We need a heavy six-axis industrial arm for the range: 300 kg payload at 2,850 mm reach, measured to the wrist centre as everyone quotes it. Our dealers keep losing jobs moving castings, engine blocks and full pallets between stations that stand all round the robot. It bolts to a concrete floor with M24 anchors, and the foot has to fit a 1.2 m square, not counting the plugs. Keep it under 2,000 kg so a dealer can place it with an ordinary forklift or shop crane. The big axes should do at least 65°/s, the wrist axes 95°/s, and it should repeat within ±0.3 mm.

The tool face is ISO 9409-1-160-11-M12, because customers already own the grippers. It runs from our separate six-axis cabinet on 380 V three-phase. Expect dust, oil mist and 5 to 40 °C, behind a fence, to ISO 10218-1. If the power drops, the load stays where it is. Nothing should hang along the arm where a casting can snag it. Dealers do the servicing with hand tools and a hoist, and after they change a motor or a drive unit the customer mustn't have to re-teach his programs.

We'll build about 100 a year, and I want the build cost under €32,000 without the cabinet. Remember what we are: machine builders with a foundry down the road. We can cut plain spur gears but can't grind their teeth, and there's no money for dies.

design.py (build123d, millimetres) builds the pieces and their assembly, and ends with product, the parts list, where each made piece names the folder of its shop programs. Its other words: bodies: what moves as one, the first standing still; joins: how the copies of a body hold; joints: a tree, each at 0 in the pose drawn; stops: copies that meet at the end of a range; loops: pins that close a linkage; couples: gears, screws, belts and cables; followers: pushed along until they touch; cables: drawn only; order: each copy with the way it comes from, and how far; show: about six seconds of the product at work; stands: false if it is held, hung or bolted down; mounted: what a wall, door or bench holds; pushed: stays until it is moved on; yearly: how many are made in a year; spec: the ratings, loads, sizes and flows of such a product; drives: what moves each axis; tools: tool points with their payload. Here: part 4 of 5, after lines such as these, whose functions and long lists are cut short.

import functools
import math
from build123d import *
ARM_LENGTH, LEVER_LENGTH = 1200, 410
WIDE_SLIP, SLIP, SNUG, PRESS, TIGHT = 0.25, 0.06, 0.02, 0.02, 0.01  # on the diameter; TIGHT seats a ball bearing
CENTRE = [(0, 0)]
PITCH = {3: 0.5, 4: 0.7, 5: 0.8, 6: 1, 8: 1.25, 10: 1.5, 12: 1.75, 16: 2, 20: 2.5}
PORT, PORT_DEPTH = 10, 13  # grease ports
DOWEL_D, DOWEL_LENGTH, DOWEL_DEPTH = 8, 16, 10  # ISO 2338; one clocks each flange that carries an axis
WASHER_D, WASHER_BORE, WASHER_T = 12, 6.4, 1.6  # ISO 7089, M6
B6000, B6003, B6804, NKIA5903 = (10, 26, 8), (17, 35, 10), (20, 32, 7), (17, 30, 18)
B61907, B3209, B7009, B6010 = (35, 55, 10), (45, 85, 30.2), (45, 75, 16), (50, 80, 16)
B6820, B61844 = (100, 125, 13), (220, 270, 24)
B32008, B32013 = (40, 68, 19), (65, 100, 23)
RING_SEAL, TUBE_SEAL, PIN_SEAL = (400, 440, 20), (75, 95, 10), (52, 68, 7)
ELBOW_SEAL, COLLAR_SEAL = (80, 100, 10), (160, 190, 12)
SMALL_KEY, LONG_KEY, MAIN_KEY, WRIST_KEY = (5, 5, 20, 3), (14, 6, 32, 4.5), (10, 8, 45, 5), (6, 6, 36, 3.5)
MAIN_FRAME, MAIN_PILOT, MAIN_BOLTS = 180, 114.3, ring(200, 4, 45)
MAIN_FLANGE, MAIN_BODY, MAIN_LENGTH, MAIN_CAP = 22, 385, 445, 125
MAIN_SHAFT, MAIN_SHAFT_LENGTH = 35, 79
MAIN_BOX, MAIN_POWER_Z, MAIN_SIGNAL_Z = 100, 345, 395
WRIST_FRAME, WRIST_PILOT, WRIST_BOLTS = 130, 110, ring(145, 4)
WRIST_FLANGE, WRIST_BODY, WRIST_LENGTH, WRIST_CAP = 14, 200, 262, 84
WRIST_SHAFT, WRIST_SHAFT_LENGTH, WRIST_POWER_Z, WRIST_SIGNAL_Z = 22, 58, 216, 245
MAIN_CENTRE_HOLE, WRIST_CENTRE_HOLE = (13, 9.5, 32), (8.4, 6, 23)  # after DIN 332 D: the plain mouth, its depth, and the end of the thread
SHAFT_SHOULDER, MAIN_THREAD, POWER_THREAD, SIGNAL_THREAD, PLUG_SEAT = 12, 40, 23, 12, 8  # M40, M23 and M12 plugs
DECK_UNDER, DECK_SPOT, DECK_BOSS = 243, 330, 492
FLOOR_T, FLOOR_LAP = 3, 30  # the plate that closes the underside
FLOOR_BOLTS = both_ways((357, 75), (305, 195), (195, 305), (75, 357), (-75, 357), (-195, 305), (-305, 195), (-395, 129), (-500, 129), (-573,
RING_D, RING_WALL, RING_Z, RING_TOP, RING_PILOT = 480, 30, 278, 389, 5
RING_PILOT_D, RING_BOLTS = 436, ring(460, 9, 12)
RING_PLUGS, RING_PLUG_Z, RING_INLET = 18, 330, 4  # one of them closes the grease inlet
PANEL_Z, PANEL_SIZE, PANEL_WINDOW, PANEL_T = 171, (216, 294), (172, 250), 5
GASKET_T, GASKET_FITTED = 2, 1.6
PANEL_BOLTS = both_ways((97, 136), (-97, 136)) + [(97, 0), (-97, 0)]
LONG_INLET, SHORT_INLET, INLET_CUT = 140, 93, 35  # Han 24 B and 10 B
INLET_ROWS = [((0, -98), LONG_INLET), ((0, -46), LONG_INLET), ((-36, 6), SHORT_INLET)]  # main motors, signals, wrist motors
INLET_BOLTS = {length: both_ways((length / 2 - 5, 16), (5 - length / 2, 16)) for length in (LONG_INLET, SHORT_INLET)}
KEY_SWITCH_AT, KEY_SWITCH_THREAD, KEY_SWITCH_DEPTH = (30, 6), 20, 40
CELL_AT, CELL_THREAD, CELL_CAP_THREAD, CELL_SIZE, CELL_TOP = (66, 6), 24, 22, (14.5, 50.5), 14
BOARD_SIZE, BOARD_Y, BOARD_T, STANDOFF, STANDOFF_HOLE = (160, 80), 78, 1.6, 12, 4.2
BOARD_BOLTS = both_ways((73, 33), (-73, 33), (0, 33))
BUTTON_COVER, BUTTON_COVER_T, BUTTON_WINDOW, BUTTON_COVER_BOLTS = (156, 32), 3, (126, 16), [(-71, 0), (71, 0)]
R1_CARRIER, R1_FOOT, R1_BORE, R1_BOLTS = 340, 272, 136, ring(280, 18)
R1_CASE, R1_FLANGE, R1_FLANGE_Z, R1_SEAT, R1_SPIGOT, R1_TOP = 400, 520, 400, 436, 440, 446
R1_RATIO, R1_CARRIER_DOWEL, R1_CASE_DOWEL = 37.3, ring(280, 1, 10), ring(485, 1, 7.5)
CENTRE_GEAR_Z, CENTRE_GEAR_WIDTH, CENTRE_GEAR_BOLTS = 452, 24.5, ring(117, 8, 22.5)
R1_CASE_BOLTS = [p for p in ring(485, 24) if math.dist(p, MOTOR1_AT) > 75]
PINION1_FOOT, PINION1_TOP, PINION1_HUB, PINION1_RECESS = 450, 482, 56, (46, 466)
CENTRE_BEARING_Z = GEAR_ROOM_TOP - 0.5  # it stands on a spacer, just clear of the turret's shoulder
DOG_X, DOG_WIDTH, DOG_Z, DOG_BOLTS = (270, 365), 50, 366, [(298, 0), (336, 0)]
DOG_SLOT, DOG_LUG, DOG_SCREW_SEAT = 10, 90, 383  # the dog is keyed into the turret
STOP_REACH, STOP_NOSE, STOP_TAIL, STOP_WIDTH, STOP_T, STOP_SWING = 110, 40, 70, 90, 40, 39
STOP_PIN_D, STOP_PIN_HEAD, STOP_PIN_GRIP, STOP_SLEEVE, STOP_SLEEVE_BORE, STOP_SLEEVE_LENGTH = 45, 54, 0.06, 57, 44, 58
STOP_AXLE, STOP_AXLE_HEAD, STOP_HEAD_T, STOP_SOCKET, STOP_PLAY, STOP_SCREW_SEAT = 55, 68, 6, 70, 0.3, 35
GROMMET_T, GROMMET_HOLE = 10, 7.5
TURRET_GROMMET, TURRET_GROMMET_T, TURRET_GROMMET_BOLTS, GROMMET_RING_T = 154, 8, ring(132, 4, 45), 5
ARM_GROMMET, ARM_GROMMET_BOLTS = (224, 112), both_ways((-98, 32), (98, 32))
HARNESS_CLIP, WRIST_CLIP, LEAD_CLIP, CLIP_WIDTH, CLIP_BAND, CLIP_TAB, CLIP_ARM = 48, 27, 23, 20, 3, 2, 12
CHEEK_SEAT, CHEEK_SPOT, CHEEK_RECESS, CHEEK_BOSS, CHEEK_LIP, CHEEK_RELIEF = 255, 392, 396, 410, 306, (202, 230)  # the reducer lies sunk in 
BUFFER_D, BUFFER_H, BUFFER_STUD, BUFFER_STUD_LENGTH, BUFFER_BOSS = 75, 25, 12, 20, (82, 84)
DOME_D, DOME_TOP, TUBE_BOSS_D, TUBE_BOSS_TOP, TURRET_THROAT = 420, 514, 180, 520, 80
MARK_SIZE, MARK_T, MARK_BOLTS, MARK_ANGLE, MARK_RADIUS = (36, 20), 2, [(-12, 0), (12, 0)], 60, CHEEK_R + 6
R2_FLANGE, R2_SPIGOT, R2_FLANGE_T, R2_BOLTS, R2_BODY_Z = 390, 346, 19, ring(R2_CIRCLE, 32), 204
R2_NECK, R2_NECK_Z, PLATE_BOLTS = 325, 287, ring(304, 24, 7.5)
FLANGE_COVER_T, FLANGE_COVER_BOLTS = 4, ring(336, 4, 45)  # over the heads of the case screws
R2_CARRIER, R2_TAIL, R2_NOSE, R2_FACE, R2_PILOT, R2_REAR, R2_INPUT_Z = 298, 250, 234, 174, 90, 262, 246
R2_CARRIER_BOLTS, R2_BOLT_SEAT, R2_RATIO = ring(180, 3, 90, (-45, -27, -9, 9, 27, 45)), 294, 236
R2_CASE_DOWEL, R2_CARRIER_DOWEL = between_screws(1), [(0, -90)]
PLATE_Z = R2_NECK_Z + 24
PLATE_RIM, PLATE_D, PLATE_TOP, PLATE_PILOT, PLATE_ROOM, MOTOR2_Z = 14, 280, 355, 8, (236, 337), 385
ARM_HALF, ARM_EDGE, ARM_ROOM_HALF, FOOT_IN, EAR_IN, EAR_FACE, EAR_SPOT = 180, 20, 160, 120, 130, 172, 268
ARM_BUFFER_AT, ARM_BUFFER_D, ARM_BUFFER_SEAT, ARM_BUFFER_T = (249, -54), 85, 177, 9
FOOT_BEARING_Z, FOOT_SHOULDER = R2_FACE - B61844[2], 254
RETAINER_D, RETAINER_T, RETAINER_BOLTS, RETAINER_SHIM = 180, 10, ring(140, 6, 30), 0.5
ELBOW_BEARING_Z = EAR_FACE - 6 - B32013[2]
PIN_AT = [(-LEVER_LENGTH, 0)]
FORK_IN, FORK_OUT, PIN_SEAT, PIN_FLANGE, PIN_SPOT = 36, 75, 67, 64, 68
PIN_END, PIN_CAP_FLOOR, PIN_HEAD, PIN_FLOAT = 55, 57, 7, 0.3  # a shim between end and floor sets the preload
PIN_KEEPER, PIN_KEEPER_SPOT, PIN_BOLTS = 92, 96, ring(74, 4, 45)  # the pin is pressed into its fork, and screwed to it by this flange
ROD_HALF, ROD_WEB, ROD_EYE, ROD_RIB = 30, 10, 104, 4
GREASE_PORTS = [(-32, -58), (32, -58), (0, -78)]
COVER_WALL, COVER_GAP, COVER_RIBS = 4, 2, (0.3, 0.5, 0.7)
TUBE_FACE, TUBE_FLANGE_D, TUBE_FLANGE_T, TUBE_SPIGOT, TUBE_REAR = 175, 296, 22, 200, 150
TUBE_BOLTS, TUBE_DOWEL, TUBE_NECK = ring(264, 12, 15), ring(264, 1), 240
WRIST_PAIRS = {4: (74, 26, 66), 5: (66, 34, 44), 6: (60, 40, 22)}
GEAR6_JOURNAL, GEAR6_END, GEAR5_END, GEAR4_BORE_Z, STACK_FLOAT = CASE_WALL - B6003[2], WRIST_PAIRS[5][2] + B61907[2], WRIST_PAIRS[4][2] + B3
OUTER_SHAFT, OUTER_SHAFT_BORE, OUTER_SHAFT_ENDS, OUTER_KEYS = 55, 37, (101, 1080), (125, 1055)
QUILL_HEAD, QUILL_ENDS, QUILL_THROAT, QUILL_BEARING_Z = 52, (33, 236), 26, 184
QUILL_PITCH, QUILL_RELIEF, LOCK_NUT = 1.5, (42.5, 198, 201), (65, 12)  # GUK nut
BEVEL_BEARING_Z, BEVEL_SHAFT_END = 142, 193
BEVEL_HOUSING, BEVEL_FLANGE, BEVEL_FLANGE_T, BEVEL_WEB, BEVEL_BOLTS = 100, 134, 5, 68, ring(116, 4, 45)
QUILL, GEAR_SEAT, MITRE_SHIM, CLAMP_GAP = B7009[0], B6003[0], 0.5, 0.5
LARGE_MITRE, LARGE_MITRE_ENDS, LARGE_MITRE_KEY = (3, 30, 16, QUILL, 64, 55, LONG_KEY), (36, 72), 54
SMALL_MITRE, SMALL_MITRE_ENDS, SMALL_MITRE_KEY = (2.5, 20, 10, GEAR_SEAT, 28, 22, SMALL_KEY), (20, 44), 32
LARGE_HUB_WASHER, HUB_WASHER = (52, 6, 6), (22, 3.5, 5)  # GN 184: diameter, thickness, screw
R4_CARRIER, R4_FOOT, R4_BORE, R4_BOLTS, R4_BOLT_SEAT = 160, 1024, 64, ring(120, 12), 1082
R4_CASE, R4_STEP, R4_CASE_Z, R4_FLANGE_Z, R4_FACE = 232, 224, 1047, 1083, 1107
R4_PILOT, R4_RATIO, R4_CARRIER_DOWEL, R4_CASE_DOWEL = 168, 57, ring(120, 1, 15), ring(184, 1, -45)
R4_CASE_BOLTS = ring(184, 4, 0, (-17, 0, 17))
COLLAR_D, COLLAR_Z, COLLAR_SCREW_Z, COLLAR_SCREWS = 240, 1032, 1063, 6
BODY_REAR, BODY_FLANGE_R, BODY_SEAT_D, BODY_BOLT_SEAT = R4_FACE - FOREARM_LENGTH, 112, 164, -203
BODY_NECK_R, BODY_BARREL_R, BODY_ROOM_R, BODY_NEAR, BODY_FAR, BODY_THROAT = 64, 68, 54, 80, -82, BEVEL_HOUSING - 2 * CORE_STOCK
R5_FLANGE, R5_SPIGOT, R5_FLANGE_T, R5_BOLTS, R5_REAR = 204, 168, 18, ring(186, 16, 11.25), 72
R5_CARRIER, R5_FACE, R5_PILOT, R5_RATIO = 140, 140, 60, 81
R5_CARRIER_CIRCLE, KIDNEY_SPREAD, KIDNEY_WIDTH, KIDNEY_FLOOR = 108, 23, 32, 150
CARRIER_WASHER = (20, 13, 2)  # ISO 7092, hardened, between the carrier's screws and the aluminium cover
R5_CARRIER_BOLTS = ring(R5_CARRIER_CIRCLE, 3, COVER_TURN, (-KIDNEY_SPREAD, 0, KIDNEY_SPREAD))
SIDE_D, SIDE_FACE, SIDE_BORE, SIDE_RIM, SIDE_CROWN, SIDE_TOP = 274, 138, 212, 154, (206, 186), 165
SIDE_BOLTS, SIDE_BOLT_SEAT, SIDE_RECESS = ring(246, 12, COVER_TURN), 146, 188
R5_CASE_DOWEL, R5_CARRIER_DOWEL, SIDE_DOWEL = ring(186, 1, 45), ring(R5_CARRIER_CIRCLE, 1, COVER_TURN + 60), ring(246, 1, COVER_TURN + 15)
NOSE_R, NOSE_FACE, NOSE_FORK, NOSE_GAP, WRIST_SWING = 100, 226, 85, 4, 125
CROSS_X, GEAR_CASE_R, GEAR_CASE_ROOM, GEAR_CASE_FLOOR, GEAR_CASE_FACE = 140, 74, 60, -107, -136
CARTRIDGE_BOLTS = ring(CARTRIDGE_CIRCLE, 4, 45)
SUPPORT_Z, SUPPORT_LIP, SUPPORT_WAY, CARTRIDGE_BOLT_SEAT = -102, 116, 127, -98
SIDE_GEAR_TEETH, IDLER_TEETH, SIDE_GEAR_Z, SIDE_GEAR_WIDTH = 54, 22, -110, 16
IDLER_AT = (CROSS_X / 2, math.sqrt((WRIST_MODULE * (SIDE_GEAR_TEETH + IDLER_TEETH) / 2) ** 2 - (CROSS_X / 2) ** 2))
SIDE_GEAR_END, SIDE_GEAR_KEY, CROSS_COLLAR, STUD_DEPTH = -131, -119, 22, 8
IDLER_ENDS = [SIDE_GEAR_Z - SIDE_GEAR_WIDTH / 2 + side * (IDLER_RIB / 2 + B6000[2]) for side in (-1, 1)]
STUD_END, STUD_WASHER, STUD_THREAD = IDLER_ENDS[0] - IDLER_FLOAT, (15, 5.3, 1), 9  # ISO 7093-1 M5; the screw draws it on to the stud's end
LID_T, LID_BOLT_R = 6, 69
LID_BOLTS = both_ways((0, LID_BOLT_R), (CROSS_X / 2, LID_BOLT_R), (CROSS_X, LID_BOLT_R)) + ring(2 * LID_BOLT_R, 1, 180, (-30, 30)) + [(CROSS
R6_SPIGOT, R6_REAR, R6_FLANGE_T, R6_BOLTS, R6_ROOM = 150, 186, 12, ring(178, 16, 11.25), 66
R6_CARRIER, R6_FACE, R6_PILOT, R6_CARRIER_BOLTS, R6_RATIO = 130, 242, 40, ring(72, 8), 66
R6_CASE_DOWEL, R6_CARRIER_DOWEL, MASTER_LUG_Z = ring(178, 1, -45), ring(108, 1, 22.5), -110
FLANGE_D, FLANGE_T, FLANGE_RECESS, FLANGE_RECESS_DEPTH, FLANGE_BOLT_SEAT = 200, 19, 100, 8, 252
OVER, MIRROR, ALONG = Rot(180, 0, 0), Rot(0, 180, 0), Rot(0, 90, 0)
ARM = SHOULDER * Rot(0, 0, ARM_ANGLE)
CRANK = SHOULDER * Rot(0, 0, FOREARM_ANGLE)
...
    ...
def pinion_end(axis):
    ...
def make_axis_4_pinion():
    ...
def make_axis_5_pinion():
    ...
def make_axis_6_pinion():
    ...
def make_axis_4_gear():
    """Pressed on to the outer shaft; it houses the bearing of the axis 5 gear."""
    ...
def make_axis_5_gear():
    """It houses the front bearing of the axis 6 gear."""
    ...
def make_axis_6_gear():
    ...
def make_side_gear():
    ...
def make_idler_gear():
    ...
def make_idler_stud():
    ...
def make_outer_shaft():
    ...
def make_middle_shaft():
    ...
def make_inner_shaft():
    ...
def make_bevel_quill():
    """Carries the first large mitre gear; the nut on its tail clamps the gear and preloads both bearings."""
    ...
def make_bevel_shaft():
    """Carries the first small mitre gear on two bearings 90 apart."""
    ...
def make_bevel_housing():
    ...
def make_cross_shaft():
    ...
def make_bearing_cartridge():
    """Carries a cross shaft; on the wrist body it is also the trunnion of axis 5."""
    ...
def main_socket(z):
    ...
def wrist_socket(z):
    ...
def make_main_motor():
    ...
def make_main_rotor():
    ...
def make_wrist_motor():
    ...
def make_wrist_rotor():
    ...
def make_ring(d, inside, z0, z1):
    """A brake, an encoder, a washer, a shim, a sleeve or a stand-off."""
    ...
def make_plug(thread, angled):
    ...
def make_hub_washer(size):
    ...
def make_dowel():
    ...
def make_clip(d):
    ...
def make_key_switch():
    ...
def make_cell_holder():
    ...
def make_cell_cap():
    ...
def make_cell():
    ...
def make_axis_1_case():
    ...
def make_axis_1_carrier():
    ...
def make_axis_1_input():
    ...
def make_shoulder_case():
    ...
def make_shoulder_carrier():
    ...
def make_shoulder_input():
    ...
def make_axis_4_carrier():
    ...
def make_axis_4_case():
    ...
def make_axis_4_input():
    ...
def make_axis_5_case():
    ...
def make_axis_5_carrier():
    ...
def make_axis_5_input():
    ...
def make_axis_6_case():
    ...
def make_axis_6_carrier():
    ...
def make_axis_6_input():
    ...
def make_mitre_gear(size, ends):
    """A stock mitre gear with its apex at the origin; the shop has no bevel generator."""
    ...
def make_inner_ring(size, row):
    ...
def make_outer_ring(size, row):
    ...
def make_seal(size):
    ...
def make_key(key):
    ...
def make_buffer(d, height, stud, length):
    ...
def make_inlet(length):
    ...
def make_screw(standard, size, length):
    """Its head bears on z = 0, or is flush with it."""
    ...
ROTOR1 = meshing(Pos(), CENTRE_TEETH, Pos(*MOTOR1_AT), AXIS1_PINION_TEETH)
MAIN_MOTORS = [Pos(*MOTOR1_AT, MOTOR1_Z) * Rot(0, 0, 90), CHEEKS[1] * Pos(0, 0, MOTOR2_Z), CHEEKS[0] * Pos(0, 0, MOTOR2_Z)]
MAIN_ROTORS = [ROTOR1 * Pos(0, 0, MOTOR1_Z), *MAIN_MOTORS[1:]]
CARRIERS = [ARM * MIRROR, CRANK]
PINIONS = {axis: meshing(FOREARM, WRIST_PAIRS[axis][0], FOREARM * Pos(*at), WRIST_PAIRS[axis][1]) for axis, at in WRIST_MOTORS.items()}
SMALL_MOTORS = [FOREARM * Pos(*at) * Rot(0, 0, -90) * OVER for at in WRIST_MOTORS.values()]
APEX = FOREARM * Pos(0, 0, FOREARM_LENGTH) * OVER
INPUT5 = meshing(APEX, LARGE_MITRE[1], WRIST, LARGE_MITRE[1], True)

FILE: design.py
CROSS_A = meshing(APEX, SMALL_MITRE[1], WRIST * OVER, SMALL_MITRE[1], True) * OVER
IDLER = meshing(CROSS_A, SIDE_GEAR_TEETH, WRIST * Pos(*IDLER_AT), IDLER_TEETH)
CROSS_B = meshing(IDLER, IDLER_TEETH, WRIST * Pos(CROSS_X, 0), SIDE_GEAR_TEETH) * Rot(0, 0, 7 * 360 / SIDE_GEAR_TEETH)  # its windows over the screws
MITRE6 = meshing(CROSS_B * OVER, SMALL_MITRE[1], NOSE * Pos(0, 0, CROSS_X), SMALL_MITRE[1], True)
IDLER_END = IDLER * Pos(0, 0, STUD_END) * OVER
CARTRIDGES = [WRIST, WRIST * Pos(CROSS_X, 0)]
EARS = [ARM * Pos(ARM_LENGTH, 0), ARM * Pos(ARM_LENGTH, 0) * OVER]
STUBS = [ELBOW, ELBOW * OVER]
PINS = [CRANK * Pos(*PIN_AT[0]), ELBOW * Pos(*PIN_AT[0])]
PLATE = PANEL * Pos(0, 0, GASKET_FITTED)
BUTTON_SEAT = PLATE * BUTTON_ROW * Pos(0, 0, PANEL_T)
BOARD = PLATE * Pos(0, BOARD_Y, PANEL_T - STANDOFF - BOARD_T)
INLETS = [PLATE * Pos(*at, PANEL_T) for at, _ in INLET_ROWS]
KEY_SWITCH, CELL_HOLDER = PLATE * Pos(*KEY_SWITCH_AT, PANEL_T), PLATE * Pos(*CELL_AT, PANEL_T)
FLOOR_PLATE, GROMMET = FLOOR * Pos(0, 0, GASKET_FITTED), Pos(0, 0, TUBE_BOSS_TOP) * Rot(0, 0, 90)
BUFFERS = TURRET_BUFFERS + [ARM * seat for seat in ARM_BUFFERS]
LEAD_CLIPS = CHEEK_CLIPS + [MAIN_MOTORS[1] * MOTOR_LUGS[0], MAIN_MOTORS[2] * MOTOR_LUGS[1] * Rot(0, 0, 180)]
WRIST_CLIPS = [FLOOR_CLIP, FOREARM * ELBOW_CLIP]
LARGE_MITRES, SMALL_MITRES = [APEX, INPUT5], [APEX, CROSS_A * OVER, CROSS_B * OVER, MITRE6]
HUB_WASHERS = [mitre * Pos(0, 0, SMALL_MITRE_ENDS[0]) * OVER for mitre in SMALL_MITRES] + [shaft * Pos(0, 0, SIDE_GEAR_END) * OVER for shaft in (CROSS_A, CROSS_B)]
LARGE_WASHER = INPUT5 * Pos(0, 0, LARGE_MITRE_ENDS[0]) * OVER
QUILL_NUT = APEX * Pos(0, 0, QUILL_BEARING_Z + B7009[2])
MARKS = [CHEEK_MARK, ARM * ARM_MARK, RING_MARK]
MAIN_TURNS = (225, 0, 180)


def plugs(main_z, wrist_z):
    """The five angled plugs, of motors 1, 2, 3, 5 and 6, and the straight one of motor 4."""
    main = [motor * main_socket(main_z) * Rot(0, 0, turn) for motor, turn in zip(MAIN_MOTORS, MAIN_TURNS)]
    top, *sides = [motor * wrist_socket(wrist_z) for motor in SMALL_MOTORS]
    return main + [sides[0] * Rot(0, 0, -90), sides[1] * Rot(0, 0, 90)], top


POWER_PLUGS, TOP_POWER_PLUG = plugs(MAIN_POWER_Z, WRIST_POWER_Z)
SIGNAL_PLUGS, TOP_SIGNAL_PLUG = plugs(MAIN_SIGNAL_Z, WRIST_SIGNAL_Z)


def spots(frames, at, z, turn=Pos()):
    return [frame * Pos(x, y, z) * turn for frame in frames for x, y in at]


def grease_plugs(frames, mouths):
    return "ISO4026", PORT, 10, [frame * mouth * Pos(0, 0, -0.5) for frame in frames for mouth in mouths]


GROMMET_WASHERS = spots([ARM * window for window in ARM_WINDOWS], ARM_GROMMET_BOLTS, GROMMET_T)
CARRIER_WASHERS = spots([WRIST], R5_CARRIER_BOLTS, KIDNEY_FLOOR)

# Screws: standard, size, length, places. Cap screws are class 12.9. All are set with threadlocker, which also seals the plugs and the holes that are tapped through.
SCREWS = {
    "Ring screw": ("ISO4762", 8, 130, spots([Pos()], RING_BOLTS, RING_TOP)),
    "Ring plug": ("ISO4026", 8, 8, [ring_plug_frame(k) * Pos(0, 0, RING_D / 2 - 1) for k in range(RING_PLUGS)]),
    "Axis 1 carrier screw": ("ISO4762", 16, 60, spots([Pos()], R1_BOLTS, DECK_UNDER, OVER)),
    "Axis 1 case screw": ("ISO4762", 12, 40, spots([Pos()], R1_CASE_BOLTS, R1_FLANGE_Z + 16, OVER)),
    "Centre gear screw": ("ISO4762", 8, 40, spots([Pos()], CENTRE_GEAR_BOLTS, CENTRE_GEAR_Z + CENTRE_GEAR_WIDTH)),
    "Axis 1 pinion screw": ("ISO4762", 12, 35, spots([ROTOR1], CENTRE, PINION1_RECESS[1] - 4, OVER)),
    "Main motor screw": ("ISO4762", 12, 45, spots(MAIN_MOTORS, MAIN_BOLTS, MAIN_FLANGE)),
    "Dog screw": ("ISO4762", 16, 55, spots([Pos()], DOG_BOLTS, DOG_SCREW_SEAT, OVER)),
    "Stop screw": ("ISO4762", 10, 120, spots([STOP], CENTRE, STOP_SCREW_SEAT)),
    "Earth screw": ("ISO4762", 6, 12, spots([EARTH], CENTRE, WASHER_T)),
    "Grommet screw": ("ISO4762", 6, 20, spots([GROMMET], TURRET_GROMMET_BOLTS, TURRET_GROMMET_T + GROMMET_RING_T) + spots(GROMMET_WASHERS, CENTRE, WASHER_T)),
    "Clip screw": ("ISO4762", 6, 12, spots([BASE_CLIP, *LEAD_CLIPS, *WRIST_CLIPS], CENTRE, CLIP_TAB)),
    "Floor screw": ("ISO7380", 5, 16, spots([FLOOR_PLATE], FLOOR_BOLTS, FLOOR_T)),
    "Turret grease plug": grease_plugs([Pos()], TURRET_PORTS),
    "Shoulder grease plug": grease_plugs(CHEEKS[::-1], PLATE_PORTS),
    "Wrist grease plug": grease_plugs([WRIST], NECK_PORTS + BARREL_PORTS),
    "Nose grease plug": grease_plugs([WRIST], NOSE_PORTS),
    "Shoulder case screw": ("ISO4762", 12, 40, spots(CHEEKS[::-1], R2_BOLTS, CHEEK_SEAT + R2_FLANGE_T)),
    "Shoulder plate screw": ("ISO4762", 12, 35, spots(CHEEKS[::-1], PLATE_BOLTS, PLATE_Z + PLATE_RIM)),
    "Flange cover screw": ("ISO7380", 4, 10, spots(CHEEKS[::-1], FLANGE_COVER_BOLTS, R2_NECK_Z + FLANGE_COVER_T)),
    "Shoulder carrier screw": ("ISO4762", 16, 150, spots(CARRIERS, R2_CARRIER_BOLTS, R2_BOLT_SEAT)),
    "Draw screw": ("ISO4762", 12, 90, spots(CHEEKS[::-1], CENTRE, R2_INPUT_Z, OVER)),
    "Pin screw": ("ISO4762", 12, 30, spots(PINS, CENTRE, PIN_SEAT + PIN_HEAD - 8)),
    "Keeper screw": ("ISO4762", 8, 20, spots(PINS, PIN_BOLTS, -PIN_SEAT - PIN_HEAD, OVER)),
    "Elbow shaft screw": ("ISO4762", 16, 100, spots(STUBS, CENTRE, ELBOW_BEARING_Z + B32013[2] - 16)),
    "Retainer screw": ("ISO10642", 8, 25, spots(EARS, RETAINER_BOLTS, EAR_FACE + RETAINER_T)),
    "Cap set screw": ("ISO4026", 4, 6, [ear * cap_screw_frame(k) * Pos(0, 0, (RETAINER_D - SLIP) / 2 + 6) for ear in EARS for k in range(3)]),
    "Tube screw": ("ISO4762", 12, 40, spots([FOREARM], TUBE_BOLTS, TUBE_FACE + TUBE_FLANGE_T)),
    "Elbow grease plug": ("ISO4026", PORT, 10, spots([FOREARM], GREASE_PORTS, 6, OVER)),
    "Wrist motor screw": ("ISO4762", 8, 25, spots(SMALL_MOTORS, WRIST_BOLTS, WRIST_FLANGE)),
    "Pinion screw": ("ISO4762", 8, 25, [PINIONS[axis] * Pos(0, 0, pinion_end(axis) + 3) for axis in (5, 6)]),
    "Long pinion screw": ("ISO4762", 8, 50, [PINIONS[4] * Pos(0, 0, pinion_end(4) + 3)]),
    "Cover screw": ("ISO4762", 5, 12, spots(SMALL_MOTORS, CENTRE, WRIST_LENGTH + COVER_WALL)),
    "Axis 4 carrier screw": ("ISO4762", 12, 80, spots([FOREARM], R4_BOLTS, R4_BOLT_SEAT)),
    "Collar set screw": ("ISO4026", 8, 8, [FOREARM * collar_screw_frame(k) * Pos(0, 0, R4_STEP / 2 + 8) for k in range(COLLAR_SCREWS)]),
    "Wrist body screw": ("ISO4762", 10, 35, spots([NOSE], R4_CASE_BOLTS, BODY_BOLT_SEAT)),
    "Bevel housing screw": ("ISO10642", 6, 16, spots([APEX], BEVEL_BOLTS, -BODY_REAR)),
    "Hub screw": ("ISO10642", HUB_WASHER[2], 16, spots(HUB_WASHERS, CENTRE, HUB_WASHER[1])),
    "Large hub screw": ("ISO10642", LARGE_HUB_WASHER[2], 16, spots([LARGE_WASHER], CENTRE, LARGE_HUB_WASHER[1])),
    "Cartridge screw": ("ISO4762", 8, 30, spots(CARTRIDGES, CARTRIDGE_BOLTS, CARTRIDGE_BOLT_SEAT, OVER)),
    "Axis 5 case screw": ("ISO4762", 8, 35, spots([WRIST], R5_BOLTS, BODY_NEAR + R5_FLANGE_T)),
    "Axis 5 carrier screw": ("ISO4762", 12, 30, spots(CARRIER_WASHERS, CENTRE, CARRIER_WASHER[2])),
    "Side cover screw": ("ISO4762", 8, 20, spots([WRIST], SIDE_BOLTS, SIDE_BOLT_SEAT)),
    "Idler screw": ("ISO4762", 5, 35, spots([IDLER_END], CENTRE, STUD_WASHER[2])),
    "Lid screw": ("ISO4762", 5, 16, spots([WRIST], LID_BOLTS, GEAR_CASE_FACE - LID_T, OVER)),
    "Axis 6 case screw": ("ISO4762", 8, 25, spots([NOSE], R6_BOLTS, NOSE_FACE + R6_FLANGE_T)),
    "Flange screw": ("ISO4762", 10, 25, spots([NOSE], R6_CARRIER_BOLTS, FLANGE_BOLT_SEAT)),
    "Plate screw": ("ISO4762", 6, 16, spots([PLATE], PANEL_BOLTS, PANEL_T)),
    "Inlet screw": ("ISO4762", 4, 10, [place for inlet, (_, length) in zip(INLETS, INLET_ROWS) for place in spots([inlet], INLET_BOLTS[length], 5)]),
    "Button cover screw": ("ISO4762", 4, 10, spots([BUTTON_SEAT], BUTTON_COVER_BOLTS, GASKET_FITTED + BUTTON_COVER_T)),
    "Board screw": ("ISO4762", 3, 8, spots([BOARD], BOARD_BOLTS, 0, OVER)),
    "Mark screw": ("ISO4762", 4, 8, spots(MARKS, MARK_BOLTS, MARK_T)),
}

# Bearings: catalogue name, size, grams, and for each copy its place, its shaft and its housing
BEARINGS = {
    "Centre bearing": ("ball bearing 61820-2RS 100x125x13", B6820, 310, [(Pos(0, 0, CENTRE_BEARING_Z), "Axis 1 reducer input-1", "Turret-1")]),
    "Foot bearing": ("ball bearing 61844-2RS 220x270x24", B61844, 3000, [(ARM * Pos(0, 0, FOOT_BEARING_Z), "Crank-1", "Lower arm-1")]),
    "Elbow bearing": ("taper roller bearing 32013 65x100x23", B32013, 630, [(ear * Pos(0, 0, ELBOW_BEARING_Z), f"Elbow shaft-{k + 1}", "Lower arm-1") for k, ear in enumerate(EARS)]),
    "Rod bearing": ("taper roller bearing 32008 40x68x19", B32008, 270, [(pin * side * Pos(0, 0, ROD_RIB), f"Rod pin-{k + 1}", "Link rod-1") for k, pin in enumerate(PINS) for side in (Pos(), OVER)]),
    "Outer shaft bearing": ("ball bearing 6010-2RS 50x80x16", B6010, 260, [(FOREARM * Pos(0, 0, z), "Outer shaft-1", "Forearm tube-1") for z in (TUBE_REAR, R4_FOOT - B6010[2])]),
    "Middle rear bearing": ("double-row angular contact bearing 3209-2RS 45x85x30.2", B3209, 630, [(FOREARM * Pos(0, 0, WRIST_PAIRS[4][2]), "Axis 5 gear-1", "Axis 4 gear-1")]),
    "Middle front bearing": ("angular contact bearing 7009 B 45x75x16", B7009, 250, [(APEX * Pos(0, 0, z), "Bevel quill-1", "Bevel housing-1") for z in (LARGE_MITRE_ENDS[1], QUILL_BEARING_Z)]),
    "Inner rear bearing": ("ball bearing 6003-2RS 17x35x10", B6003, 39, [(FOREARM * Pos(0, 0, GEAR6_JOURNAL), "Axis 6 gear-1", "Elbow housing-1")]),
    "Gear bearing": ("ball bearing 61907-2RS 35x55x10", B61907, 80, [(FOREARM * Pos(0, 0, WRIST_PAIRS[5][2]), "Axis 6 gear-1", "Axis 5 gear-1")]),
    "Inner shaft bearing": ("needle roller and angular contact bearing NKIA 5903 17x30x18", NKIA5903, 47, [(APEX * Pos(0, 0, SMALL_MITRE_ENDS[1]), "Bevel shaft-1", "Bevel quill-1")]),
    "Bevel shaft bearing": ("ball bearing 61804 20x32x7", B6804, 18, [(APEX * Pos(0, 0, BEVEL_BEARING_Z), "Bevel shaft-1", "Bevel quill-1")]),
    "Cross shaft bearing": ("ball bearing 6003-2RS 17x35x10", B6003, 39, [(frame * Pos(0, 0, z), f"Cross shaft-{k + 1}", f"Bearing cartridge-{k + 1}") for k, frame in enumerate(CARTRIDGES)
                                                        for z in (GEAR_CASE_FLOOR, -SMALL_MITRE_ENDS[1] - B6003[2])]),
    "Support bearing": ("ball bearing 61820-2RS 100x125x13", B6820, 310, [(WRIST * Pos(0, 0, SUPPORT_Z), "Bearing cartridge-1", "Nose-1")]),
    "Idler bearing": ("BEARING 6000", B6000, 19, [(IDLER * Pos(0, 0, z), "Idler stud-1", "Idler gear-1") for z in (IDLER_ENDS[1] - B6000[2], IDLER_ENDS[0])]),
}

# Lip seals: size, and for each copy its place and its housing
SEALS = {
    "Ring seal": (RING_SEAL, [(Pos(0, 0, RING_TOP) * OVER, "Axis 1 ring-1")]),
    "Tube seal": (TUBE_SEAL, [(Pos(0, 0, TUBE_BOSS_TOP) * OVER, "Turret-1")]),
    "Elbow seal": (ELBOW_SEAL, [(ear * Pos(0, 0, EAR_IN + 2), "Lower arm-1") for ear in EARS]),
    "Rod seal": (PIN_SEAL, [(pin * side * Pos(0, 0, ROD_HALF) * OVER, "Link rod-1") for pin in PINS for side in (Pos(), OVER)]),
    "Collar seal": (COLLAR_SEAL, [(FOREARM * Pos(0, 0, COLLAR_Z + 1), "Wrist collar-1")]),
}

LONG_KEYS = [FOREARM * key_place(B6010[0], LONG_KEY, z) for z in OUTER_KEYS] + [mitre * key_place(QUILL, LONG_KEY, LARGE_MITRE_KEY) for mitre in LARGE_MITRES]
SMALL_KEYS = [shaft * key_place(GEAR_SEAT, SMALL_KEY, z) for shaft, z in [
    (APEX, SMALL_MITRE_KEY), (CROSS_A, -SMALL_MITRE_KEY), (CROSS_A, SIDE_GEAR_KEY), (CROSS_B, -SMALL_MITRE_KEY), (CROSS_B, SIDE_GEAR_KEY), (MITRE6, SMALL_MITRE_KEY)]]

# Dowels: the place on the joint's face, with x along the radius and z out of the piece that each is pressed into, and that piece
DOWELS = [(frame * Pos(*at[0], z) * Rot(0, 0, math.degrees(math.atan2(*at[0][::-1]))) * turn, seat) for frame, at, z, turn, seat in [
    (Pos(), R1_CARRIER_DOWEL, R1_FOOT, Pos(), "Base-1"), (Pos(), R1_CASE_DOWEL, R1_SEAT, OVER, "Turret-1"), (CHEEKS[1], R2_CASE_DOWEL, CHEEK_SEAT, Pos(), "Turret-1"),
    (CARRIERS[0], R2_CARRIER_DOWEL, R2_FACE, Pos(), "Lower arm-1"), (CARRIERS[1], R2_CARRIER_DOWEL, R2_FACE, Pos(), "Crank-1"),
    (FOREARM, TUBE_DOWEL, TUBE_FACE, Pos(), "Elbow housing-1"), (FOREARM, R4_CARRIER_DOWEL, R4_FOOT, Pos(), "Forearm tube-1"),
    (NOSE, R4_CASE_DOWEL, BODY_REAR, OVER, "Wrist body-1"), (WRIST, R5_CASE_DOWEL, BODY_NEAR, Pos(), "Wrist body-1"), (WRIST, R5_CARRIER_DOWEL, R5_FACE, OVER, "Side cover-1"),
    (WRIST, SIDE_DOWEL, SIDE_FACE, Pos(), "Nose-1"), (NOSE, R6_CASE_DOWEL, NOSE_FACE, Pos(), "Nose-1"), (NOSE, R6_CARRIER_DOWEL, R6_FACE, OVER, "Tool flange-1")]]


def each(places, piece):
    return [place * piece for place in places]


def screws(name):
    return each(SCREWS[name][3], make_screw(*SCREWS[name][:3]))


def rings(name, make):
    return each([copy[0] for copy in BEARINGS[name][3]], make(BEARINGS[name][1], not BEARINGS[name][0].startswith("BEARING")))


def seals(name):
    return each([copy[0] for copy in SEALS[name][1]], make_seal(SEALS[name][0]))


if __name__ == "__main__":
    assembly = Compound(children=[
        make_base(),  # Base-1
        make_axis_1_ring(),  # Axis 1 ring-1
        make_cable_tube(),  # Cable tube-1
        make_tube_liner(),  # Tube liner-1
        FLOOR * make_floor_gasket(),  # Floor gasket-1
        FLOOR_PLATE * make_floor_plate(),  # Floor plate-1
        STOP * make_stop_lever(),  # Stop lever-1
        STOP * Pos(STOP_REACH, 0) * make_stop_pin(),  # Stop pin-1
        STOP * Pos(STOP_REACH, 0, STOP_T) * make_ring(STOP_SLEEVE, STOP_SLEEVE_BORE, 0, STOP_SLEEVE_LENGTH),  # Stop sleeve-1
        STOP * make_stop_axle(),  # Stop axle-1
        EARTH * make_ring(WASHER_D, WASHER_BORE, 0, WASHER_T),  # Earth lug-1
        *each(BUFFERS, make_buffer(BUFFER_D, BUFFER_H, BUFFER_STUD, BUFFER_STUD_LENGTH)),  # Buffer
        PANEL * make_plate_gasket(),  # Plate gasket-1
        PLATE * make_connector_plate(),  # Connector plate-1
        BUTTON_SEAT * make_button_gasket(),  # Button gasket-1
        BUTTON_SEAT * Pos(0, 0, GASKET_FITTED) * make_button_cover(),  # Button cover-1
        INLETS[0] * make_inlet(LONG_INLET),  # Power inlet-1
        INLETS[1] * make_inlet(LONG_INLET),  # Signal inlet-1
        INLETS[2] * make_inlet(SHORT_INLET),  # Wrist inlet-1
        KEY_SWITCH * make_key_switch(),  # Key switch-1
        CELL_HOLDER * make_cell_holder(),  # Cell holder-1
        CELL_HOLDER * Pos(0, 0, CELL_TOP - CELL_SIZE[1]) * make_cell(),  # Cell-1
        CELL_HOLDER * make_cell_cap(),  # Cell cap-1
        *each(spots([PLATE * Pos(0, BOARD_Y)], BOARD_BOLTS, PANEL_T, OVER), make_ring(STANDOFF_HOLE, 3, 0, STANDOFF)),  # Stand-off
        BOARD * make_brake_board(),  # Brake board-1
        make_axis_1_carrier(),  # Axis 1 reducer carrier-1
        make_axis_1_case(),  # Axis 1 reducer case-1
        make_axis_1_input(),  # Axis 1 reducer input-1
        make_centre_gear(),  # Centre gear-1
        make_centre_spacer(),  # Centre spacer-1
        ROTOR1 * make_axis_1_pinion(),  # Axis 1 pinion-1
        ROTOR1 * Pos(0, 0, PINION1_RECESS[1] - 4) * make_ring(44, 14, 0, 4),  # Large end washer-1
        make_turret(),  # Turret-1
        make_stop_dog(),  # Stop dog-1
        GROMMET * make_turret_grommet(),  # Turret grommet-1
        GROMMET * Pos(0, 0, TURRET_GROMMET_T) * make_grommet_ring(),  # Grommet ring-1
        BASE_CLIP * make_clip(HARNESS_CLIP),  # Harness clip-1
        *each(LEAD_CLIPS, make_clip(LEAD_CLIP)),  # Lead clip
        *each(WRIST_CLIPS, make_clip(WRIST_CLIP)),  # Wrist lead clip
        *[place * Pos(0, 0, -DOWEL_LENGTH / 2) * make_dowel() for place, _ in DOWELS],  # Dowel
        *each([ARM * window * half for window in ARM_WINDOWS for half in (Pos(), Pos(0, 0, GROMMET_T) * OVER)], make_arm_grommet()),  # Arm grommet
        *each(GROMMET_WASHERS, make_ring(WASHER_D, WASHER_BORE, 0, WASHER_T)),  # Grommet washer
        *each(MARKS, make_zero_mark()),  # Zero mark
        *each(MAIN_MOTORS, make_main_motor()),  # Main motor
        *each(MAIN_ROTORS, make_main_rotor()),  # Main rotor
        *each(MAIN_MOTORS, make_ring(140, 45.2, 310, 370)),  # Main brake
        *each(MAIN_MOTORS, make_ring(80, 20.2, 392, 430)),  # Main encoder
        *each(CHEEKS[::-1], make_shoulder_case()),  # Shoulder reducer case
        *each(CARRIERS, make_shoulder_carrier()),  # Shoulder reducer carrier
        *each(CHEEKS[::-1], make_shoulder_input()),  # Shoulder reducer input
        *each(CHEEKS[::-1], make_flange_cover()),  # Flange cover
        *each(CHEEKS[::-1], make_shoulder_plate()),  # Shoulder plate
        ARM * make_lower_arm(),  # Lower arm-1
        ARM * Pos(*ARM_BUFFER_AT, ARM_BUFFER_SEAT) * make_buffer(ARM_BUFFER_D, ARM_BUFFER_T, 10, 16),  # Arm buffer-1
        CRANK * make_crank(),  # Crank-1
        ROD * make_rod(),  # Link rod-1
        *each(PINS, make_rod_pin()),  # Rod pin
        *each(PINS, make_pin_cap()),  # Pin cap
        *each(PINS, make_ring(B32008[0], 28, PIN_END, PIN_CAP_FLOOR)),  # Pin shim
        *each(STUBS, make_elbow_shaft()),  # Elbow shaft
        *each(spots(EARS, CENTRE, EAR_FACE), make_retainer_shim()),  # Retainer shim
        *each(EARS, make_bearing_retainer()),  # Bearing retainer
        *each(EARS, make_elbow_cap()),  # Elbow cap
        ELBOW * make_elbow_housing(),  # Elbow housing-1
        FOREARM * make_forearm_tube(),  # Forearm tube-1
        FOREARM * make_motor_cover(),  # Motor cover-1
        *each(SMALL_MOTORS, make_wrist_motor()),  # Wrist motor
        *each([pinion * OVER for pinion in PINIONS.values()], make_wrist_rotor()),  # Wrist rotor
        *each(SMALL_MOTORS, make_ring(100, 30.2, 158, 194)),  # Wrist brake
        *each(SMALL_MOTORS, make_ring(56, 14.2, 210, 244)),  # Wrist encoder
        *each(POWER_PLUGS[:3], make_plug(MAIN_THREAD, True)),  # Main power plug
        *each(POWER_PLUGS[3:], make_plug(POWER_THREAD, True)),  # Angled power plug
        *each(SIGNAL_PLUGS, make_plug(SIGNAL_THREAD, True)),  # Angled encoder plug
        TOP_POWER_PLUG * make_plug(POWER_THREAD, False),  # Power plug-1
        TOP_SIGNAL_PLUG * make_plug(SIGNAL_THREAD, False),  # Encoder plug-1
        PINIONS[4] * make_axis_4_pinion(),  # Axis 4 pinion-1
        PINIONS[5] * make_axis_5_pinion(),  # Axis 5 pinion-1
        PINIONS[6] * make_axis_6_pinion(),  # Axis 6 pinion-1
        *each([pinion * Pos(0, 0, pinion_end(axis)) for axis, pinion in PINIONS.items()], make_ring(28, 9, 0, 3)),  # End washer
        FOREARM * make_axis_4_gear(),  # Axis 4 gear-1
        FOREARM * make_axis_5_gear(),  # Axis 5 gear-1
        FOREARM * make_axis_6_gear(),  # Axis 6 gear-1
        FOREARM * make_outer_shaft(),  # Outer shaft-1
        FOREARM * make_middle_shaft(),  # Middle shaft-1
        FOREARM * make_inner_shaft(),  # Inner shaft-1
        *each(LONG_KEYS, make_key(LONG_KEY)),  # Long key
        *each(SMALL_KEYS, make_key(SMALL_KEY)),  # Key
        FOREARM * make_axis_4_carrier(),  # Axis 4 reducer carrier-1
        FOREARM * make_axis_4_case(),  # Axis 4 reducer case-1
        FOREARM * make_axis_4_input(),  # Axis 4 reducer input-1
        FOREARM * make_wrist_collar(),  # Wrist collar-1
        WRIST * make_wrist_body(),  # Wrist body-1
        APEX * make_bevel_housing(),  # Bevel housing-1
        APEX * make_bevel_quill(),  # Bevel quill-1
        APEX * make_bevel_shaft(),  # Bevel shaft-1
        QUILL_NUT * make_ring(LOCK_NUT[0], QUILL, 0, LOCK_NUT[1]),  # Lock nut-1
        *each(LARGE_MITRES, make_mitre_gear(LARGE_MITRE, LARGE_MITRE_ENDS)),  # Large mitre gear
        *each(SMALL_MITRES, make_mitre_gear(SMALL_MITRE, SMALL_MITRE_ENDS)),  # Small mitre gear
        *each(spots(LARGE_MITRES, CENTRE, LARGE_MITRE_ENDS[1] - MITRE_SHIM), make_ring(LARGE_MITRE[5], QUILL, 0, MITRE_SHIM)),  # Large mitre shim
        *each(spots(SMALL_MITRES, CENTRE, SMALL_MITRE_ENDS[1] - MITRE_SHIM), make_ring(SMALL_MITRE[5], GEAR_SEAT, 0, MITRE_SHIM)),  # Small mitre shim
        *each(HUB_WASHERS, make_hub_washer(HUB_WASHER)),  # Hub washer
        LARGE_WASHER * make_hub_washer(LARGE_HUB_WASHER),  # Large hub washer-1
        WRIST * make_axis_5_case(),  # Axis 5 reducer case-1
        WRIST * make_axis_5_carrier(),  # Axis 5 reducer carrier-1
        INPUT5 * make_axis_5_input(),  # Axis 5 reducer input-1
        WRIST * make_nose(),  # Nose-1
        WRIST * make_side_cover(),  # Side cover-1
        *each(CARRIER_WASHERS, make_ring(*CARRIER_WASHER[:2], 0, CARRIER_WASHER[2])),  # Carrier washer
        WRIST * make_gear_lid(),  # Gear lid-1
        *each(CARTRIDGES, make_bearing_cartridge()),  # Bearing cartridge
        *each([CROSS_A, CROSS_B], make_cross_shaft()),  # Cross shaft
        *each([CROSS_A, CROSS_B], make_side_gear()),  # Side gear
        IDLER * make_idler_gear(),  # Idler gear-1
        IDLER * make_idler_stud(),  # Idler stud-1
        IDLER_END * make_ring(*STUD_WASHER[:2], 0, STUD_WASHER[2]),  # Idler washer-1
        NOSE * make_axis_6_case(),  # Axis 6 reducer case-1
        NOSE * make_axis_6_carrier(),  # Axis 6 reducer carrier-1
        MITRE6 * Pos(0, 0, -CROSS_X) * make_axis_6_input(),  # Axis 6 reducer input-1
        NOSE * make_tool_flange(),  # Tool flange-1
        *rings("Centre bearing", make_inner_ring),  # Centre bearing inner ring
        *rings("Centre bearing", make_outer_ring),  # Centre bearing outer ring
        *rings("Foot bearing", make_inner_ring),  # Foot bearing inner ring
        *rings("Foot bearing", make_outer_ring),  # Foot bearing outer ring
        *rings("Elbow bearing", make_inner_ring),  # Elbow bearing inner ring
        *rings("Elbow bearing", make_outer_ring),  # Elbow bearing outer ring
        *rings("Rod bearing", make_inner_ring),  # Rod bearing inner ring
        *rings("Rod bearing", make_outer_ring),  # Rod bearing outer ring
        *rings("Outer shaft bearing", make_inner_ring),  # Outer shaft bearing inner ring
        *rings("Outer shaft bearing", make_outer_ring),  # Outer shaft bearing outer ring
        *rings("Middle rear bearing", make_inner_ring),  # Middle rear bearing inner ring
        *rings("Middle rear bearing", make_outer_ring),  # Middle rear bearing outer ring
        *rings("Middle front bearing", make_inner_ring),  # Middle front bearing inner ring
        *rings("Middle front bearing", make_outer_ring),  # Middle front bearing outer ring
        *rings("Inner rear bearing", make_inner_ring),  # Inner rear bearing inner ring
        *rings("Inner rear bearing", make_outer_ring),  # Inner rear bearing outer ring
        *rings("Inner shaft bearing", make_inner_ring),  # Inner shaft bearing inner ring
        *rings("Inner shaft bearing", make_outer_ring),  # Inner shaft bearing outer ring
        *rings("Gear bearing", make_inner_ring),  # Gear bearing inner ring
        *rings("Gear bearing", make_outer_ring),  # Gear bearing outer ring
        *rings("Bevel shaft bearing", make_inner_ring),  # Bevel shaft bearing inner ring
        *rings("Bevel shaft bearing", make_outer_ring),  # Bevel shaft bearing outer ring
        *rings("Cross shaft bearing", make_inner_ring),  # Cross shaft bearing inner ring
        *rings("Cross shaft bearing", make_outer_ring),  # Cross shaft bearing outer ring
        *rings("Support bearing", make_inner_ring),  # Support bearing inner ring
        *rings("Support bearing", make_outer_ring),  # Support bearing outer ring
        *rings("Idler bearing", make_inner_ring),  # Idler bearing inner ring
        *rings("Idler bearing", make_outer_ring),  # Idler bearing outer ring
        *seals("Ring seal"),  # Ring seal
        *seals("Tube seal"),  # Tube seal
        *seals("Elbow seal"),  # Elbow seal
        *seals("Rod seal"),  # Rod seal
        *seals("Collar seal"),  # Collar seal
        *screws("Ring screw"),  # Ring screw
        *screws("Ring plug"),  # Ring plug
        *screws("Axis 1 carrier screw"),  # Axis 1 carrier screw
        *screws("Axis 1 case screw"),  # Axis 1 case screw
        *screws("Centre gear screw"),  # Centre gear screw
        *screws("Axis 1 pinion screw"),  # Axis 1 pinion screw
        *screws("Main motor screw"),  # Main motor screw
        *screws("Dog screw"),  # Dog screw
        *screws("Stop screw"),  # Stop screw
        *screws("Earth screw"),  # Earth screw
        *screws("Grommet screw"),  # Grommet screw
        *screws("Turret grease plug"),  # Turret grease plug
        *screws("Shoulder grease plug"),  # Shoulder grease plug
        *screws("Wrist grease plug"),  # Wrist grease plug
        *screws("Nose grease plug"),  # Nose grease plug
        *screws("Shoulder case screw"),  # Shoulder case screw
        *screws("Shoulder plate screw"),  # Shoulder plate screw
        *screws("Flange cover screw"),  # Flange cover screw
        *screws("Shoulder carrier screw"),  # Shoulder carrier screw
        *screws("Draw screw"),  # Draw screw
        *screws("Pin screw"),  # Pin screw
        *screws("Elbow shaft screw"),  # Elbow shaft screw
        *screws("Retainer screw"),  # Retainer screw
        *screws("Cap set screw"),  # Cap set screw
        *screws("Tube screw"),  # Tube screw
        *screws("Elbow grease plug"),  # Elbow grease plug
        *screws("Wrist motor screw"),  # Wrist motor screw
        *screws("Pinion screw"),  # Pinion screw
        *screws("Long pinion screw"),  # Long pinion screw
        *screws("Cover screw"),  # Cover screw
        *screws("Axis 4 carrier screw"),  # Axis 4 carrier screw
        *screws("Collar set screw"),  # Collar set screw
        *screws("Wrist body screw"),  # Wrist body screw
        *screws("Cartridge screw"),  # Cartridge screw
        *screws("Axis 5 case screw"),  # Axis 5 case screw
        *screws("Axis 5 carrier screw"),  # Axis 5 carrier screw
        *screws("Side cover screw"),  # Side cover screw
        *screws("Idler screw"),  # Idler screw
        *screws("Lid screw"),  # Lid screw
        *screws("Axis 6 case screw"),  # Axis 6 case screw
        *screws("Flange screw"),  # Flange screw
        *screws("Plate screw"),  # Plate screw
        *screws("Inlet screw"),  # Inlet screw
        *screws("Button cover screw"),  # Button cover screw
        *screws("Board screw"),  # Board screw
        *screws("Mark screw"),  # Mark screw
        *screws("Clip screw"),  # Clip screw
        *screws("Floor screw"),  # Floor screw
        *screws("Keeper screw"),  # Keeper screw
        *screws("Bevel housing screw"),  # Bevel housing screw
        *screws("Hub screw"),  # Hub screw
        *screws("Large hub screw"),  # Large hub screw
    ])


# The product

ORANGE, BLACK, IRON = "#ea7a2c paint", "#2b2b2d paint", "ductile iron"
GEAR_STEEL, PIN_STEEL = "case-hardening steel 16MnCr5", "alloy steel 42CrMo4"
MADE = {
    "Base": (IRON, BLACK), "Axis 1 ring": ("mild steel S235", BLACK), "Cable tube": ("steel C45", "steel"),
    "Stop lever": (PIN_STEEL, "blackened steel"), "Stop pin": ("structural steel S355", "blackened steel"), "Stop axle": (PIN_STEEL, "blackened steel"), "Stop dog": ("steel C45", "blackened steel"),
    "Plate gasket": ("rubber NBR", "black rubber"), "Connector plate": ("mild steel S235", BLACK), "Brake board": ("FR4", "green plastic"),
    "Centre gear": (GEAR_STEEL, "steel"), "Axis 1 pinion": (GEAR_STEEL, "steel"),
    "Turret": (IRON, ORANGE), "Zero mark": ("stainless steel 304", "stainless steel"), "Shoulder plate": (IRON, BLACK),
    "Lower arm": (IRON, ORANGE), "Crank": (IRON, ORANGE), "Link rod": (IRON, ORANGE),
    "Rod pin": (PIN_STEEL, "blackened steel"), "Pin cap": (PIN_STEEL, "blackened steel"), "Elbow shaft": (PIN_STEEL, "steel"),
    "Bearing retainer": ("steel C45", "blackened steel"), "Elbow cap": ("aluminium 6061-T6", BLACK),
    "Elbow housing": (IRON, ORANGE), "Forearm tube": (IRON, ORANGE), "Motor cover": ("aluminium A356", "#232325 paint"),
    **{f"Axis {axis} {gear}": (GEAR_STEEL, "steel") for axis in WRIST_PAIRS for gear in ("pinion", "gear")},
    "Outer shaft": (PIN_STEEL, "steel"), "Middle shaft": (PIN_STEEL, "steel"), "Inner shaft": (PIN_STEEL, "steel"), "Bevel quill": (PIN_STEEL, "steel"),
    "Wrist collar": ("steel C45", "blackened steel"), "Wrist body": (IRON, ORANGE), "Bevel housing": ("steel C45", "steel"),
    "Nose": (IRON, ORANGE), "Side cover": ("aluminium 7075-T6", ORANGE), "Gear lid": ("aluminium 6061-T6", ORANGE),
    "Bearing cartridge": ("steel C45", "steel"), "Cross shaft": (PIN_STEEL, "steel"), "Side gear": (GEAR_STEEL, "steel"),
    "Idler gear": (GEAR_STEEL, "steel"), "Idler stud": (PIN_STEEL, "steel"), "Tool flange": (PIN_STEEL, "blackened steel"),
    "Button cover": ("mild steel S235", BLACK), "Button gasket": ("rubber NBR", "black rubber"), "Retainer shim": ("stainless steel 304", "stainless steel"),
    "Turret grommet": ("rubber NBR", "black rubber"), "Arm grommet": ("rubber NBR", "black rubber"),
    "Bevel shaft": (PIN_STEEL, "steel"), "Floor plate": ("mild steel S235", BLACK), "Floor gasket": ("rubber NBR", "black rubber"),
    "Tube liner": ("acetal (POM)", "black plastic"), "Grommet ring": ("mild steel S235", BLACK), "Flange cover": ("mild steel S235", ORANGE),
    "Centre spacer": ("steel C45", "steel"),
}

MAIN_MOTOR = "AC servo motor 380 V 7.5 kW 48 N m, 180 frame, with 24 V brake of 72 N m, thermal protector and absolute encoder"
WRIST_MOTOR = "AC servo motor 380 V 3 kW 14.3 N m, 130 frame, with 24 V brake of 20 N m, thermal protector and absolute encoder"
CELL_HOLDER_SOLD_AS = "sealed panel holder M24x1 for one AA cell, with screw cap"
# Reducers: kind, ratio, and in N m the rated torque (6000 hours at 15 rpm), the limit for starting and stopping, and the tilting moment of their own bearings
RATINGS = {1: ("hollow cycloidal reducer 520 mm", R1_RATIO, 4900, 12250, 34300), 2: ("cycloidal reducer 390 mm", R2_RATIO, 7000, 17500, 15000),
           4: ("hollow cycloidal reducer 232 mm", R4_RATIO, 1180, 2940, 3900), 5: ("cycloidal reducer 204 mm", R5_RATIO, 1200, 3000, 3400), 6: ("cycloidal reducer 200 mm", R6_RATIO, 600, 1500, 2000)}
REDUCERS = {axis: "{} {}:1, {} N m rated, {} N m peak, {} N m tilting".format(*rating) for axis, rating in RATINGS.items()}


def bought(name, grams, finish="steel", threads=(), material="steel"):
    return {"bought": name, "grams": grams, "finish": finish, "material": material, **({"threads": list(threads)} if threads else {})}


def threads(size, z0, z1, at=CENTRE, on=Pos(), male=False, pitch=None):
    return [{"male": male, "d": size, "pitch": pitch or PITCH.get(size, 1), "from": spot(on, x, y, z0), "to": spot(on, x, y, z1)} for x, y in at]


def spot(frame, *point):
    return [round(v, 4) for v in (frame * Pos(*point)).position]


def way(frame, *direction):
    return [round(v, 6) for v in ((frame * Pos(*direction or (0, 0, 1))).position - frame.position).normalized()]


def sockets(frame_at, power_thread, power_z, signal_z):
    return threads(power_thread, 0, PLUG_SEAT, on=frame_at(power_z), male=True) + threads(SIGNAL_THREAD, 0, PLUG_SEAT, on=frame_at(signal_z), male=True)


def lot(name, part=0, of=1):
    """The copies of a screw, or one of several equal shares of them."""
    count = len(SCREWS[name][3]) // of
    return [f"{name}-{part * count + k + 1}" for k in range(count)]


def named(name, *numbers):
    return [f"{name}-{k}" for k in numbers]


def bearing(name, *numbers):
    return named(f"{name} inner ring", *numbers) + named(f"{name} outer ring", *numbers)


def motor(kind, k):
    return [f"{kind} {part}-{k}" for part in ("motor", "brake", "encoder")]


def small_mitre(k):
    """The gear with what holds it, in the order in which they go on."""
    return [f"{name}-{k}" for name in ("Small mitre shim", "Small mitre gear", "Hub washer", "Hub screw")]


def reducer(name, k=1):
    return [f"{name} reducer {part}-{k}" for part in ("case", "carrier", "input")]


pieces = {
    **{name: {"folder": name.lower().replace(" ", "_"), "material": material, "finish": finish} for name, (material, finish) in MADE.items()},
    "Main motor": bought(MAIN_MOTOR, 27000, BLACK, sockets(main_socket, MAIN_THREAD, MAIN_POWER_Z, MAIN_SIGNAL_Z) + [hole for lug in MOTOR_LUGS for hole in threads(6, 0, -13, on=lug)]),
    "Main rotor": bought(MAIN_MOTOR, 9000, threads=threads(12, *[z - MAIN_SHAFT_LENGTH for z in MAIN_CENTRE_HOLE[1:]])),
    "Main brake": bought(MAIN_MOTOR, 4000), "Main encoder": bought(MAIN_MOTOR, 300, "black plastic"),
    "Wrist motor": bought(WRIST_MOTOR, 8000, BLACK, sockets(wrist_socket, POWER_THREAD, WRIST_POWER_Z, WRIST_SIGNAL_Z) + threads(5, WRIST_LENGTH, WRIST_LENGTH - 11)),
    "Wrist rotor": bought(WRIST_MOTOR, 2800, threads=threads(8, *[z - WRIST_SHAFT_LENGTH for z in WRIST_CENTRE_HOLE[1:]])),
    "Wrist brake": bought(WRIST_MOTOR, 1400), "Wrist encoder": bought(WRIST_MOTOR, 200, "black plastic"),
    "Axis 1 reducer case": bought(REDUCERS[1], 55000, BLACK),
    "Axis 1 reducer carrier": bought(REDUCERS[1], 85000, threads=threads(16, R1_FOOT, R1_FOOT + 36, R1_BOLTS)),
    "Axis 1 reducer input": bought(REDUCERS[1], 9000, threads=threads(8, CENTRE_GEAR_Z, CENTRE_GEAR_Z - 20, CENTRE_GEAR_BOLTS)),
    "Shoulder reducer case": bought(REDUCERS[2], 26000, BLACK, threads(12, PLATE_Z, PLATE_Z - 24, PLATE_BOLTS) + threads(4, R2_NECK_Z, R2_NECK_Z - 8, FLANGE_COVER_BOLTS)),
    "Shoulder reducer carrier": bought(REDUCERS[2], 54000), "Shoulder reducer input": bought(REDUCERS[2], 2000),
    "Axis 4 reducer case": bought(REDUCERS[4], 11000, ORANGE, threads(10, R4_FACE, R4_FACE - 24, R4_CASE_BOLTS)),
    "Axis 4 reducer carrier": bought(REDUCERS[4], 9000), "Axis 4 reducer input": bought(REDUCERS[4], 500),
    "Axis 5 reducer case": bought(REDUCERS[5], 4500), "Axis 5 reducer input": bought(REDUCERS[5], 1400, threads=threads(6, LARGE_MITRE_ENDS[0] + CLAMP_GAP, LARGE_MITRE_ENDS[0] + 14)),
    "Axis 5 reducer carrier": bought(REDUCERS[5], 7000, threads=threads(12, R5_FACE, R5_FACE - 24, R5_CARRIER_BOLTS)),
    "Axis 6 reducer case": bought(REDUCERS[6], 3800, ORANGE),
    "Axis 6 reducer input": bought(REDUCERS[6], 250, threads=threads(5, CROSS_X + SMALL_MITRE_ENDS[0] + CLAMP_GAP, CROSS_X + SMALL_MITRE_ENDS[0] + 14)),
    "Axis 6 reducer carrier": bought(REDUCERS[6], 4500, threads=threads(10, R6_FACE, R6_FACE - 22, R6_CARRIER_BOLTS)),
    "Large mitre gear": bought("stock mitre gear module 3, 30 teeth, case-hardened, bored 45 with keyway 14", 680),
    "Small mitre gear": bought("stock mitre gear module 2.5, 20 teeth, case-hardened, bored 17 with keyway 5", 130),
    "Large mitre shim": bought("shim ring DIN 988 45x55x0.5, or a pack of thinner ones", 3), "Small mitre shim": bought("shim ring 17x22x0.5, or a pack of thinner ones", 0.6),
    "Hub washer": bought("countersunk shaft-end washer GN 184, 22 mm for M5", 9), "Large hub washer": bought("countersunk shaft-end washer GN 184, 52 mm for M6", 96),

    "Lock nut": bought("self-locking slotted bearing nut GUK M45x1.5, with nylon insert", 160, threads=threads(QUILL, 0, LOCK_NUT[1], pitch=QUILL_PITCH)),
    "Key": bought("parallel key DIN 6885 A 5x5x20", 4), "Long key": bought("parallel key DIN 6885-3 A 14x6x32", 19), "Dowel": bought(f"ISO2338 {DOWEL_D}x{DOWEL_LENGTH} dowel pin, {PRESS} oversize, one half relieved to a diamond head", 5),
    "End washer": bought("washer DIN 440 9x28x3", 13), "Large end washer": bought("washer DIN 440 14x44x4", 43),
    "Idler washer": bought("large washer ISO 7093-1 5.3x15x1, 300 HV", 1.2), "Carrier washer": bought("hardened washer ISO 7092 13x20x2, 300 HV", 2.8, "blackened steel"),
    "Pin shim": bought("shim ring DIN 988 28x40x2, or a pack of thinner ones", 10), "Grommet washer": {"bought": "ISO7089 M6"},
    "Earth lug": bought("toothed ring terminal M6 for 6 mm2", 1.2, "tin", material="copper"),
    "Stop sleeve": bought("polyurethane bush 44x57x58, 95 Shore A", 68, "black rubber", material="TPU"),
    "Buffer": bought("solid polyurethane buffer 75x25 on a steel plate with M12 stud, 95 Shore A", 260, "#e58a3c plastic", threads(BUFFER_STUD, 0, -BUFFER_STUD_LENGTH, male=True), "TPU"),
    "Arm buffer": bought("polyurethane buffer 85x9 with M10 stud", 110, "black rubber", threads(10, 0, -16, male=True), "TPU"),
    "Power inlet": bought("keyed heavy-duty panel connector, size 24 B, 1000 V 70 A modules, with brake contacts and earth", 520, "grey paint", material="aluminium"),
    "Wrist inlet": bought("keyed heavy-duty panel connector, size 10 B, 830 V 40 A modules, with brake contacts and earth", 280, "grey paint", material="aluminium"),
    "Key switch": bought("sealed key switch M20x1, spring return, 1 NO and 2 positive-opening NC contacts, 24 V 6 A", 55, "chrome", threads(KEY_SWITCH_THREAD, 0, -12, male=True, pitch=1), "zinc"),
    "Cell holder": bought(CELL_HOLDER_SOLD_AS, 18, "black plastic", threads(CELL_THREAD, 0, -12, male=True) + threads(CELL_CAP_THREAD, 4, 11, male=True), "PA6"),
    "Cell cap": bought(CELL_HOLDER_SOLD_AS, 5, "black plastic", threads(CELL_CAP_THREAD, 4, CELL_TOP), "PA6"),
    "Cell": bought("primary lithium thionyl chloride cell ER14505, 3.6 V", 18),
    **{name: bought(f"rubber-lined cable clip DIN 3016, {d} mm, for M6", d, "black rubber") for name, d in (("Harness clip", HARNESS_CLIP), ("Wrist lead clip", WRIST_CLIP), ("Lead clip", LEAD_CLIP))},
    "Main power plug": bought("keyed angled motor power plug M40, 630 V 70 A", 330, BLACK, threads(MAIN_THREAD, 1, PLUG_SEAT), "zinc"),
    "Signal inlet": bought("keyed heavy-duty panel connector, size 24 B, 64 signal contacts", 380, "grey paint", material="aluminium"),
    **{name: bought(f"keyed {shape} motor power plug M23, 630 V 30 A", 120, BLACK, threads(POWER_THREAD, 1, PLUG_SEAT), "zinc") for name, shape in (("Angled power plug", "angled"), ("Power plug", "straight"))},
    **{name: bought(f"keyed {shape} encoder plug M12, 8 poles", 40, BLACK, threads(SIGNAL_THREAD, 1, PLUG_SEAT), "zinc") for name, shape in (("Angled encoder plug", "angled"), ("Encoder plug", "straight"))},
    "Stand-off": {"bought": f"STANDOFF M3x{STANDOFF}"},
    **{name: {"bought": f"{standard} M{size}x{length}", "finish": ORANGE if name == "Flange cover screw" else "blackened steel"} for name, (standard, size, length, _) in SCREWS.items()},
    **{f"{name} {side} ring": bought(sold_as, round(grams * share, 1)) for name, (sold_as, _, grams, _) in BEARINGS.items() for side, share in (("inner", 0.45), ("outer", 0.55))},
    **{name: bought("radial lip seal DIN 3760 {}x{}x{}".format(*size), round(size[1] * size[2] / 20), "black rubber", material="rubber NBR") for name, (size, _) in SEALS.items()},
}

bodies = {
    "base": [],
    "stop lever": ["Stop lever-1", "Stop pin-1", "Stop sleeve-1"],
    "turret": ["Turret-1", "Axis 1 reducer case-1", "Stop dog-1", "Zero mark-1", *named("Buffer", 1, 2, 3), *motor("Main", 1), *motor("Main", 2), *motor("Main", 3),
               *named("Shoulder reducer case", 1, 2), *named("Shoulder plate", 1, 2), *named("Main power plug", 1, 2, 3), *named("Angled encoder plug", 1, 2, 3),
               *lot("Axis 1 case screw"), *lot("Main motor screw"), *lot("Dog screw"), *lot("Shoulder case screw"), *lot("Mark screw", 0, 3),
               *named("Flange cover", 1, 2), *lot("Flange cover screw"), *lot("Shoulder plate screw"),
               "Turret grommet-1", "Grommet ring-1", *lot("Grommet screw")[:4], *lot("Turret grease plug"), *lot("Shoulder grease plug"),
               *named("Lead clip", 1, 2, 3, 4), "Wrist lead clip-1", *lot("Clip screw")[1:6]],
    "centre gear": ["Centre gear-1", "Centre spacer-1", "Axis 1 reducer input-1", *lot("Centre gear screw")],
    "rotor 1": ["Main rotor-1", "Axis 1 pinion-1", "Large end washer-1", *lot("Axis 1 pinion screw")],
    "rotor 2": ["Main rotor-2", "Shoulder reducer input-1", "Draw screw-1"],
    "rotor 3": ["Main rotor-3", "Shoulder reducer input-2", "Draw screw-2"],
    "lower arm": ["Lower arm-1", "Shoulder reducer carrier-1", "Arm buffer-1", "Zero mark-2", *named("Bearing retainer", 1, 2), *named("Elbow cap", 1, 2),
                  *lot("Shoulder carrier screw", 0, 2), *lot("Retainer screw"), *lot("Cap set screw"), *lot("Mark screw", 1, 3),
                  *named("Retainer shim", 1, 2), *named("Arm grommet", 1, 2, 3, 4), *named("Grommet washer", *range(1, 9)), *lot("Grommet screw")[4:], *named("Buffer", 4, 5)],
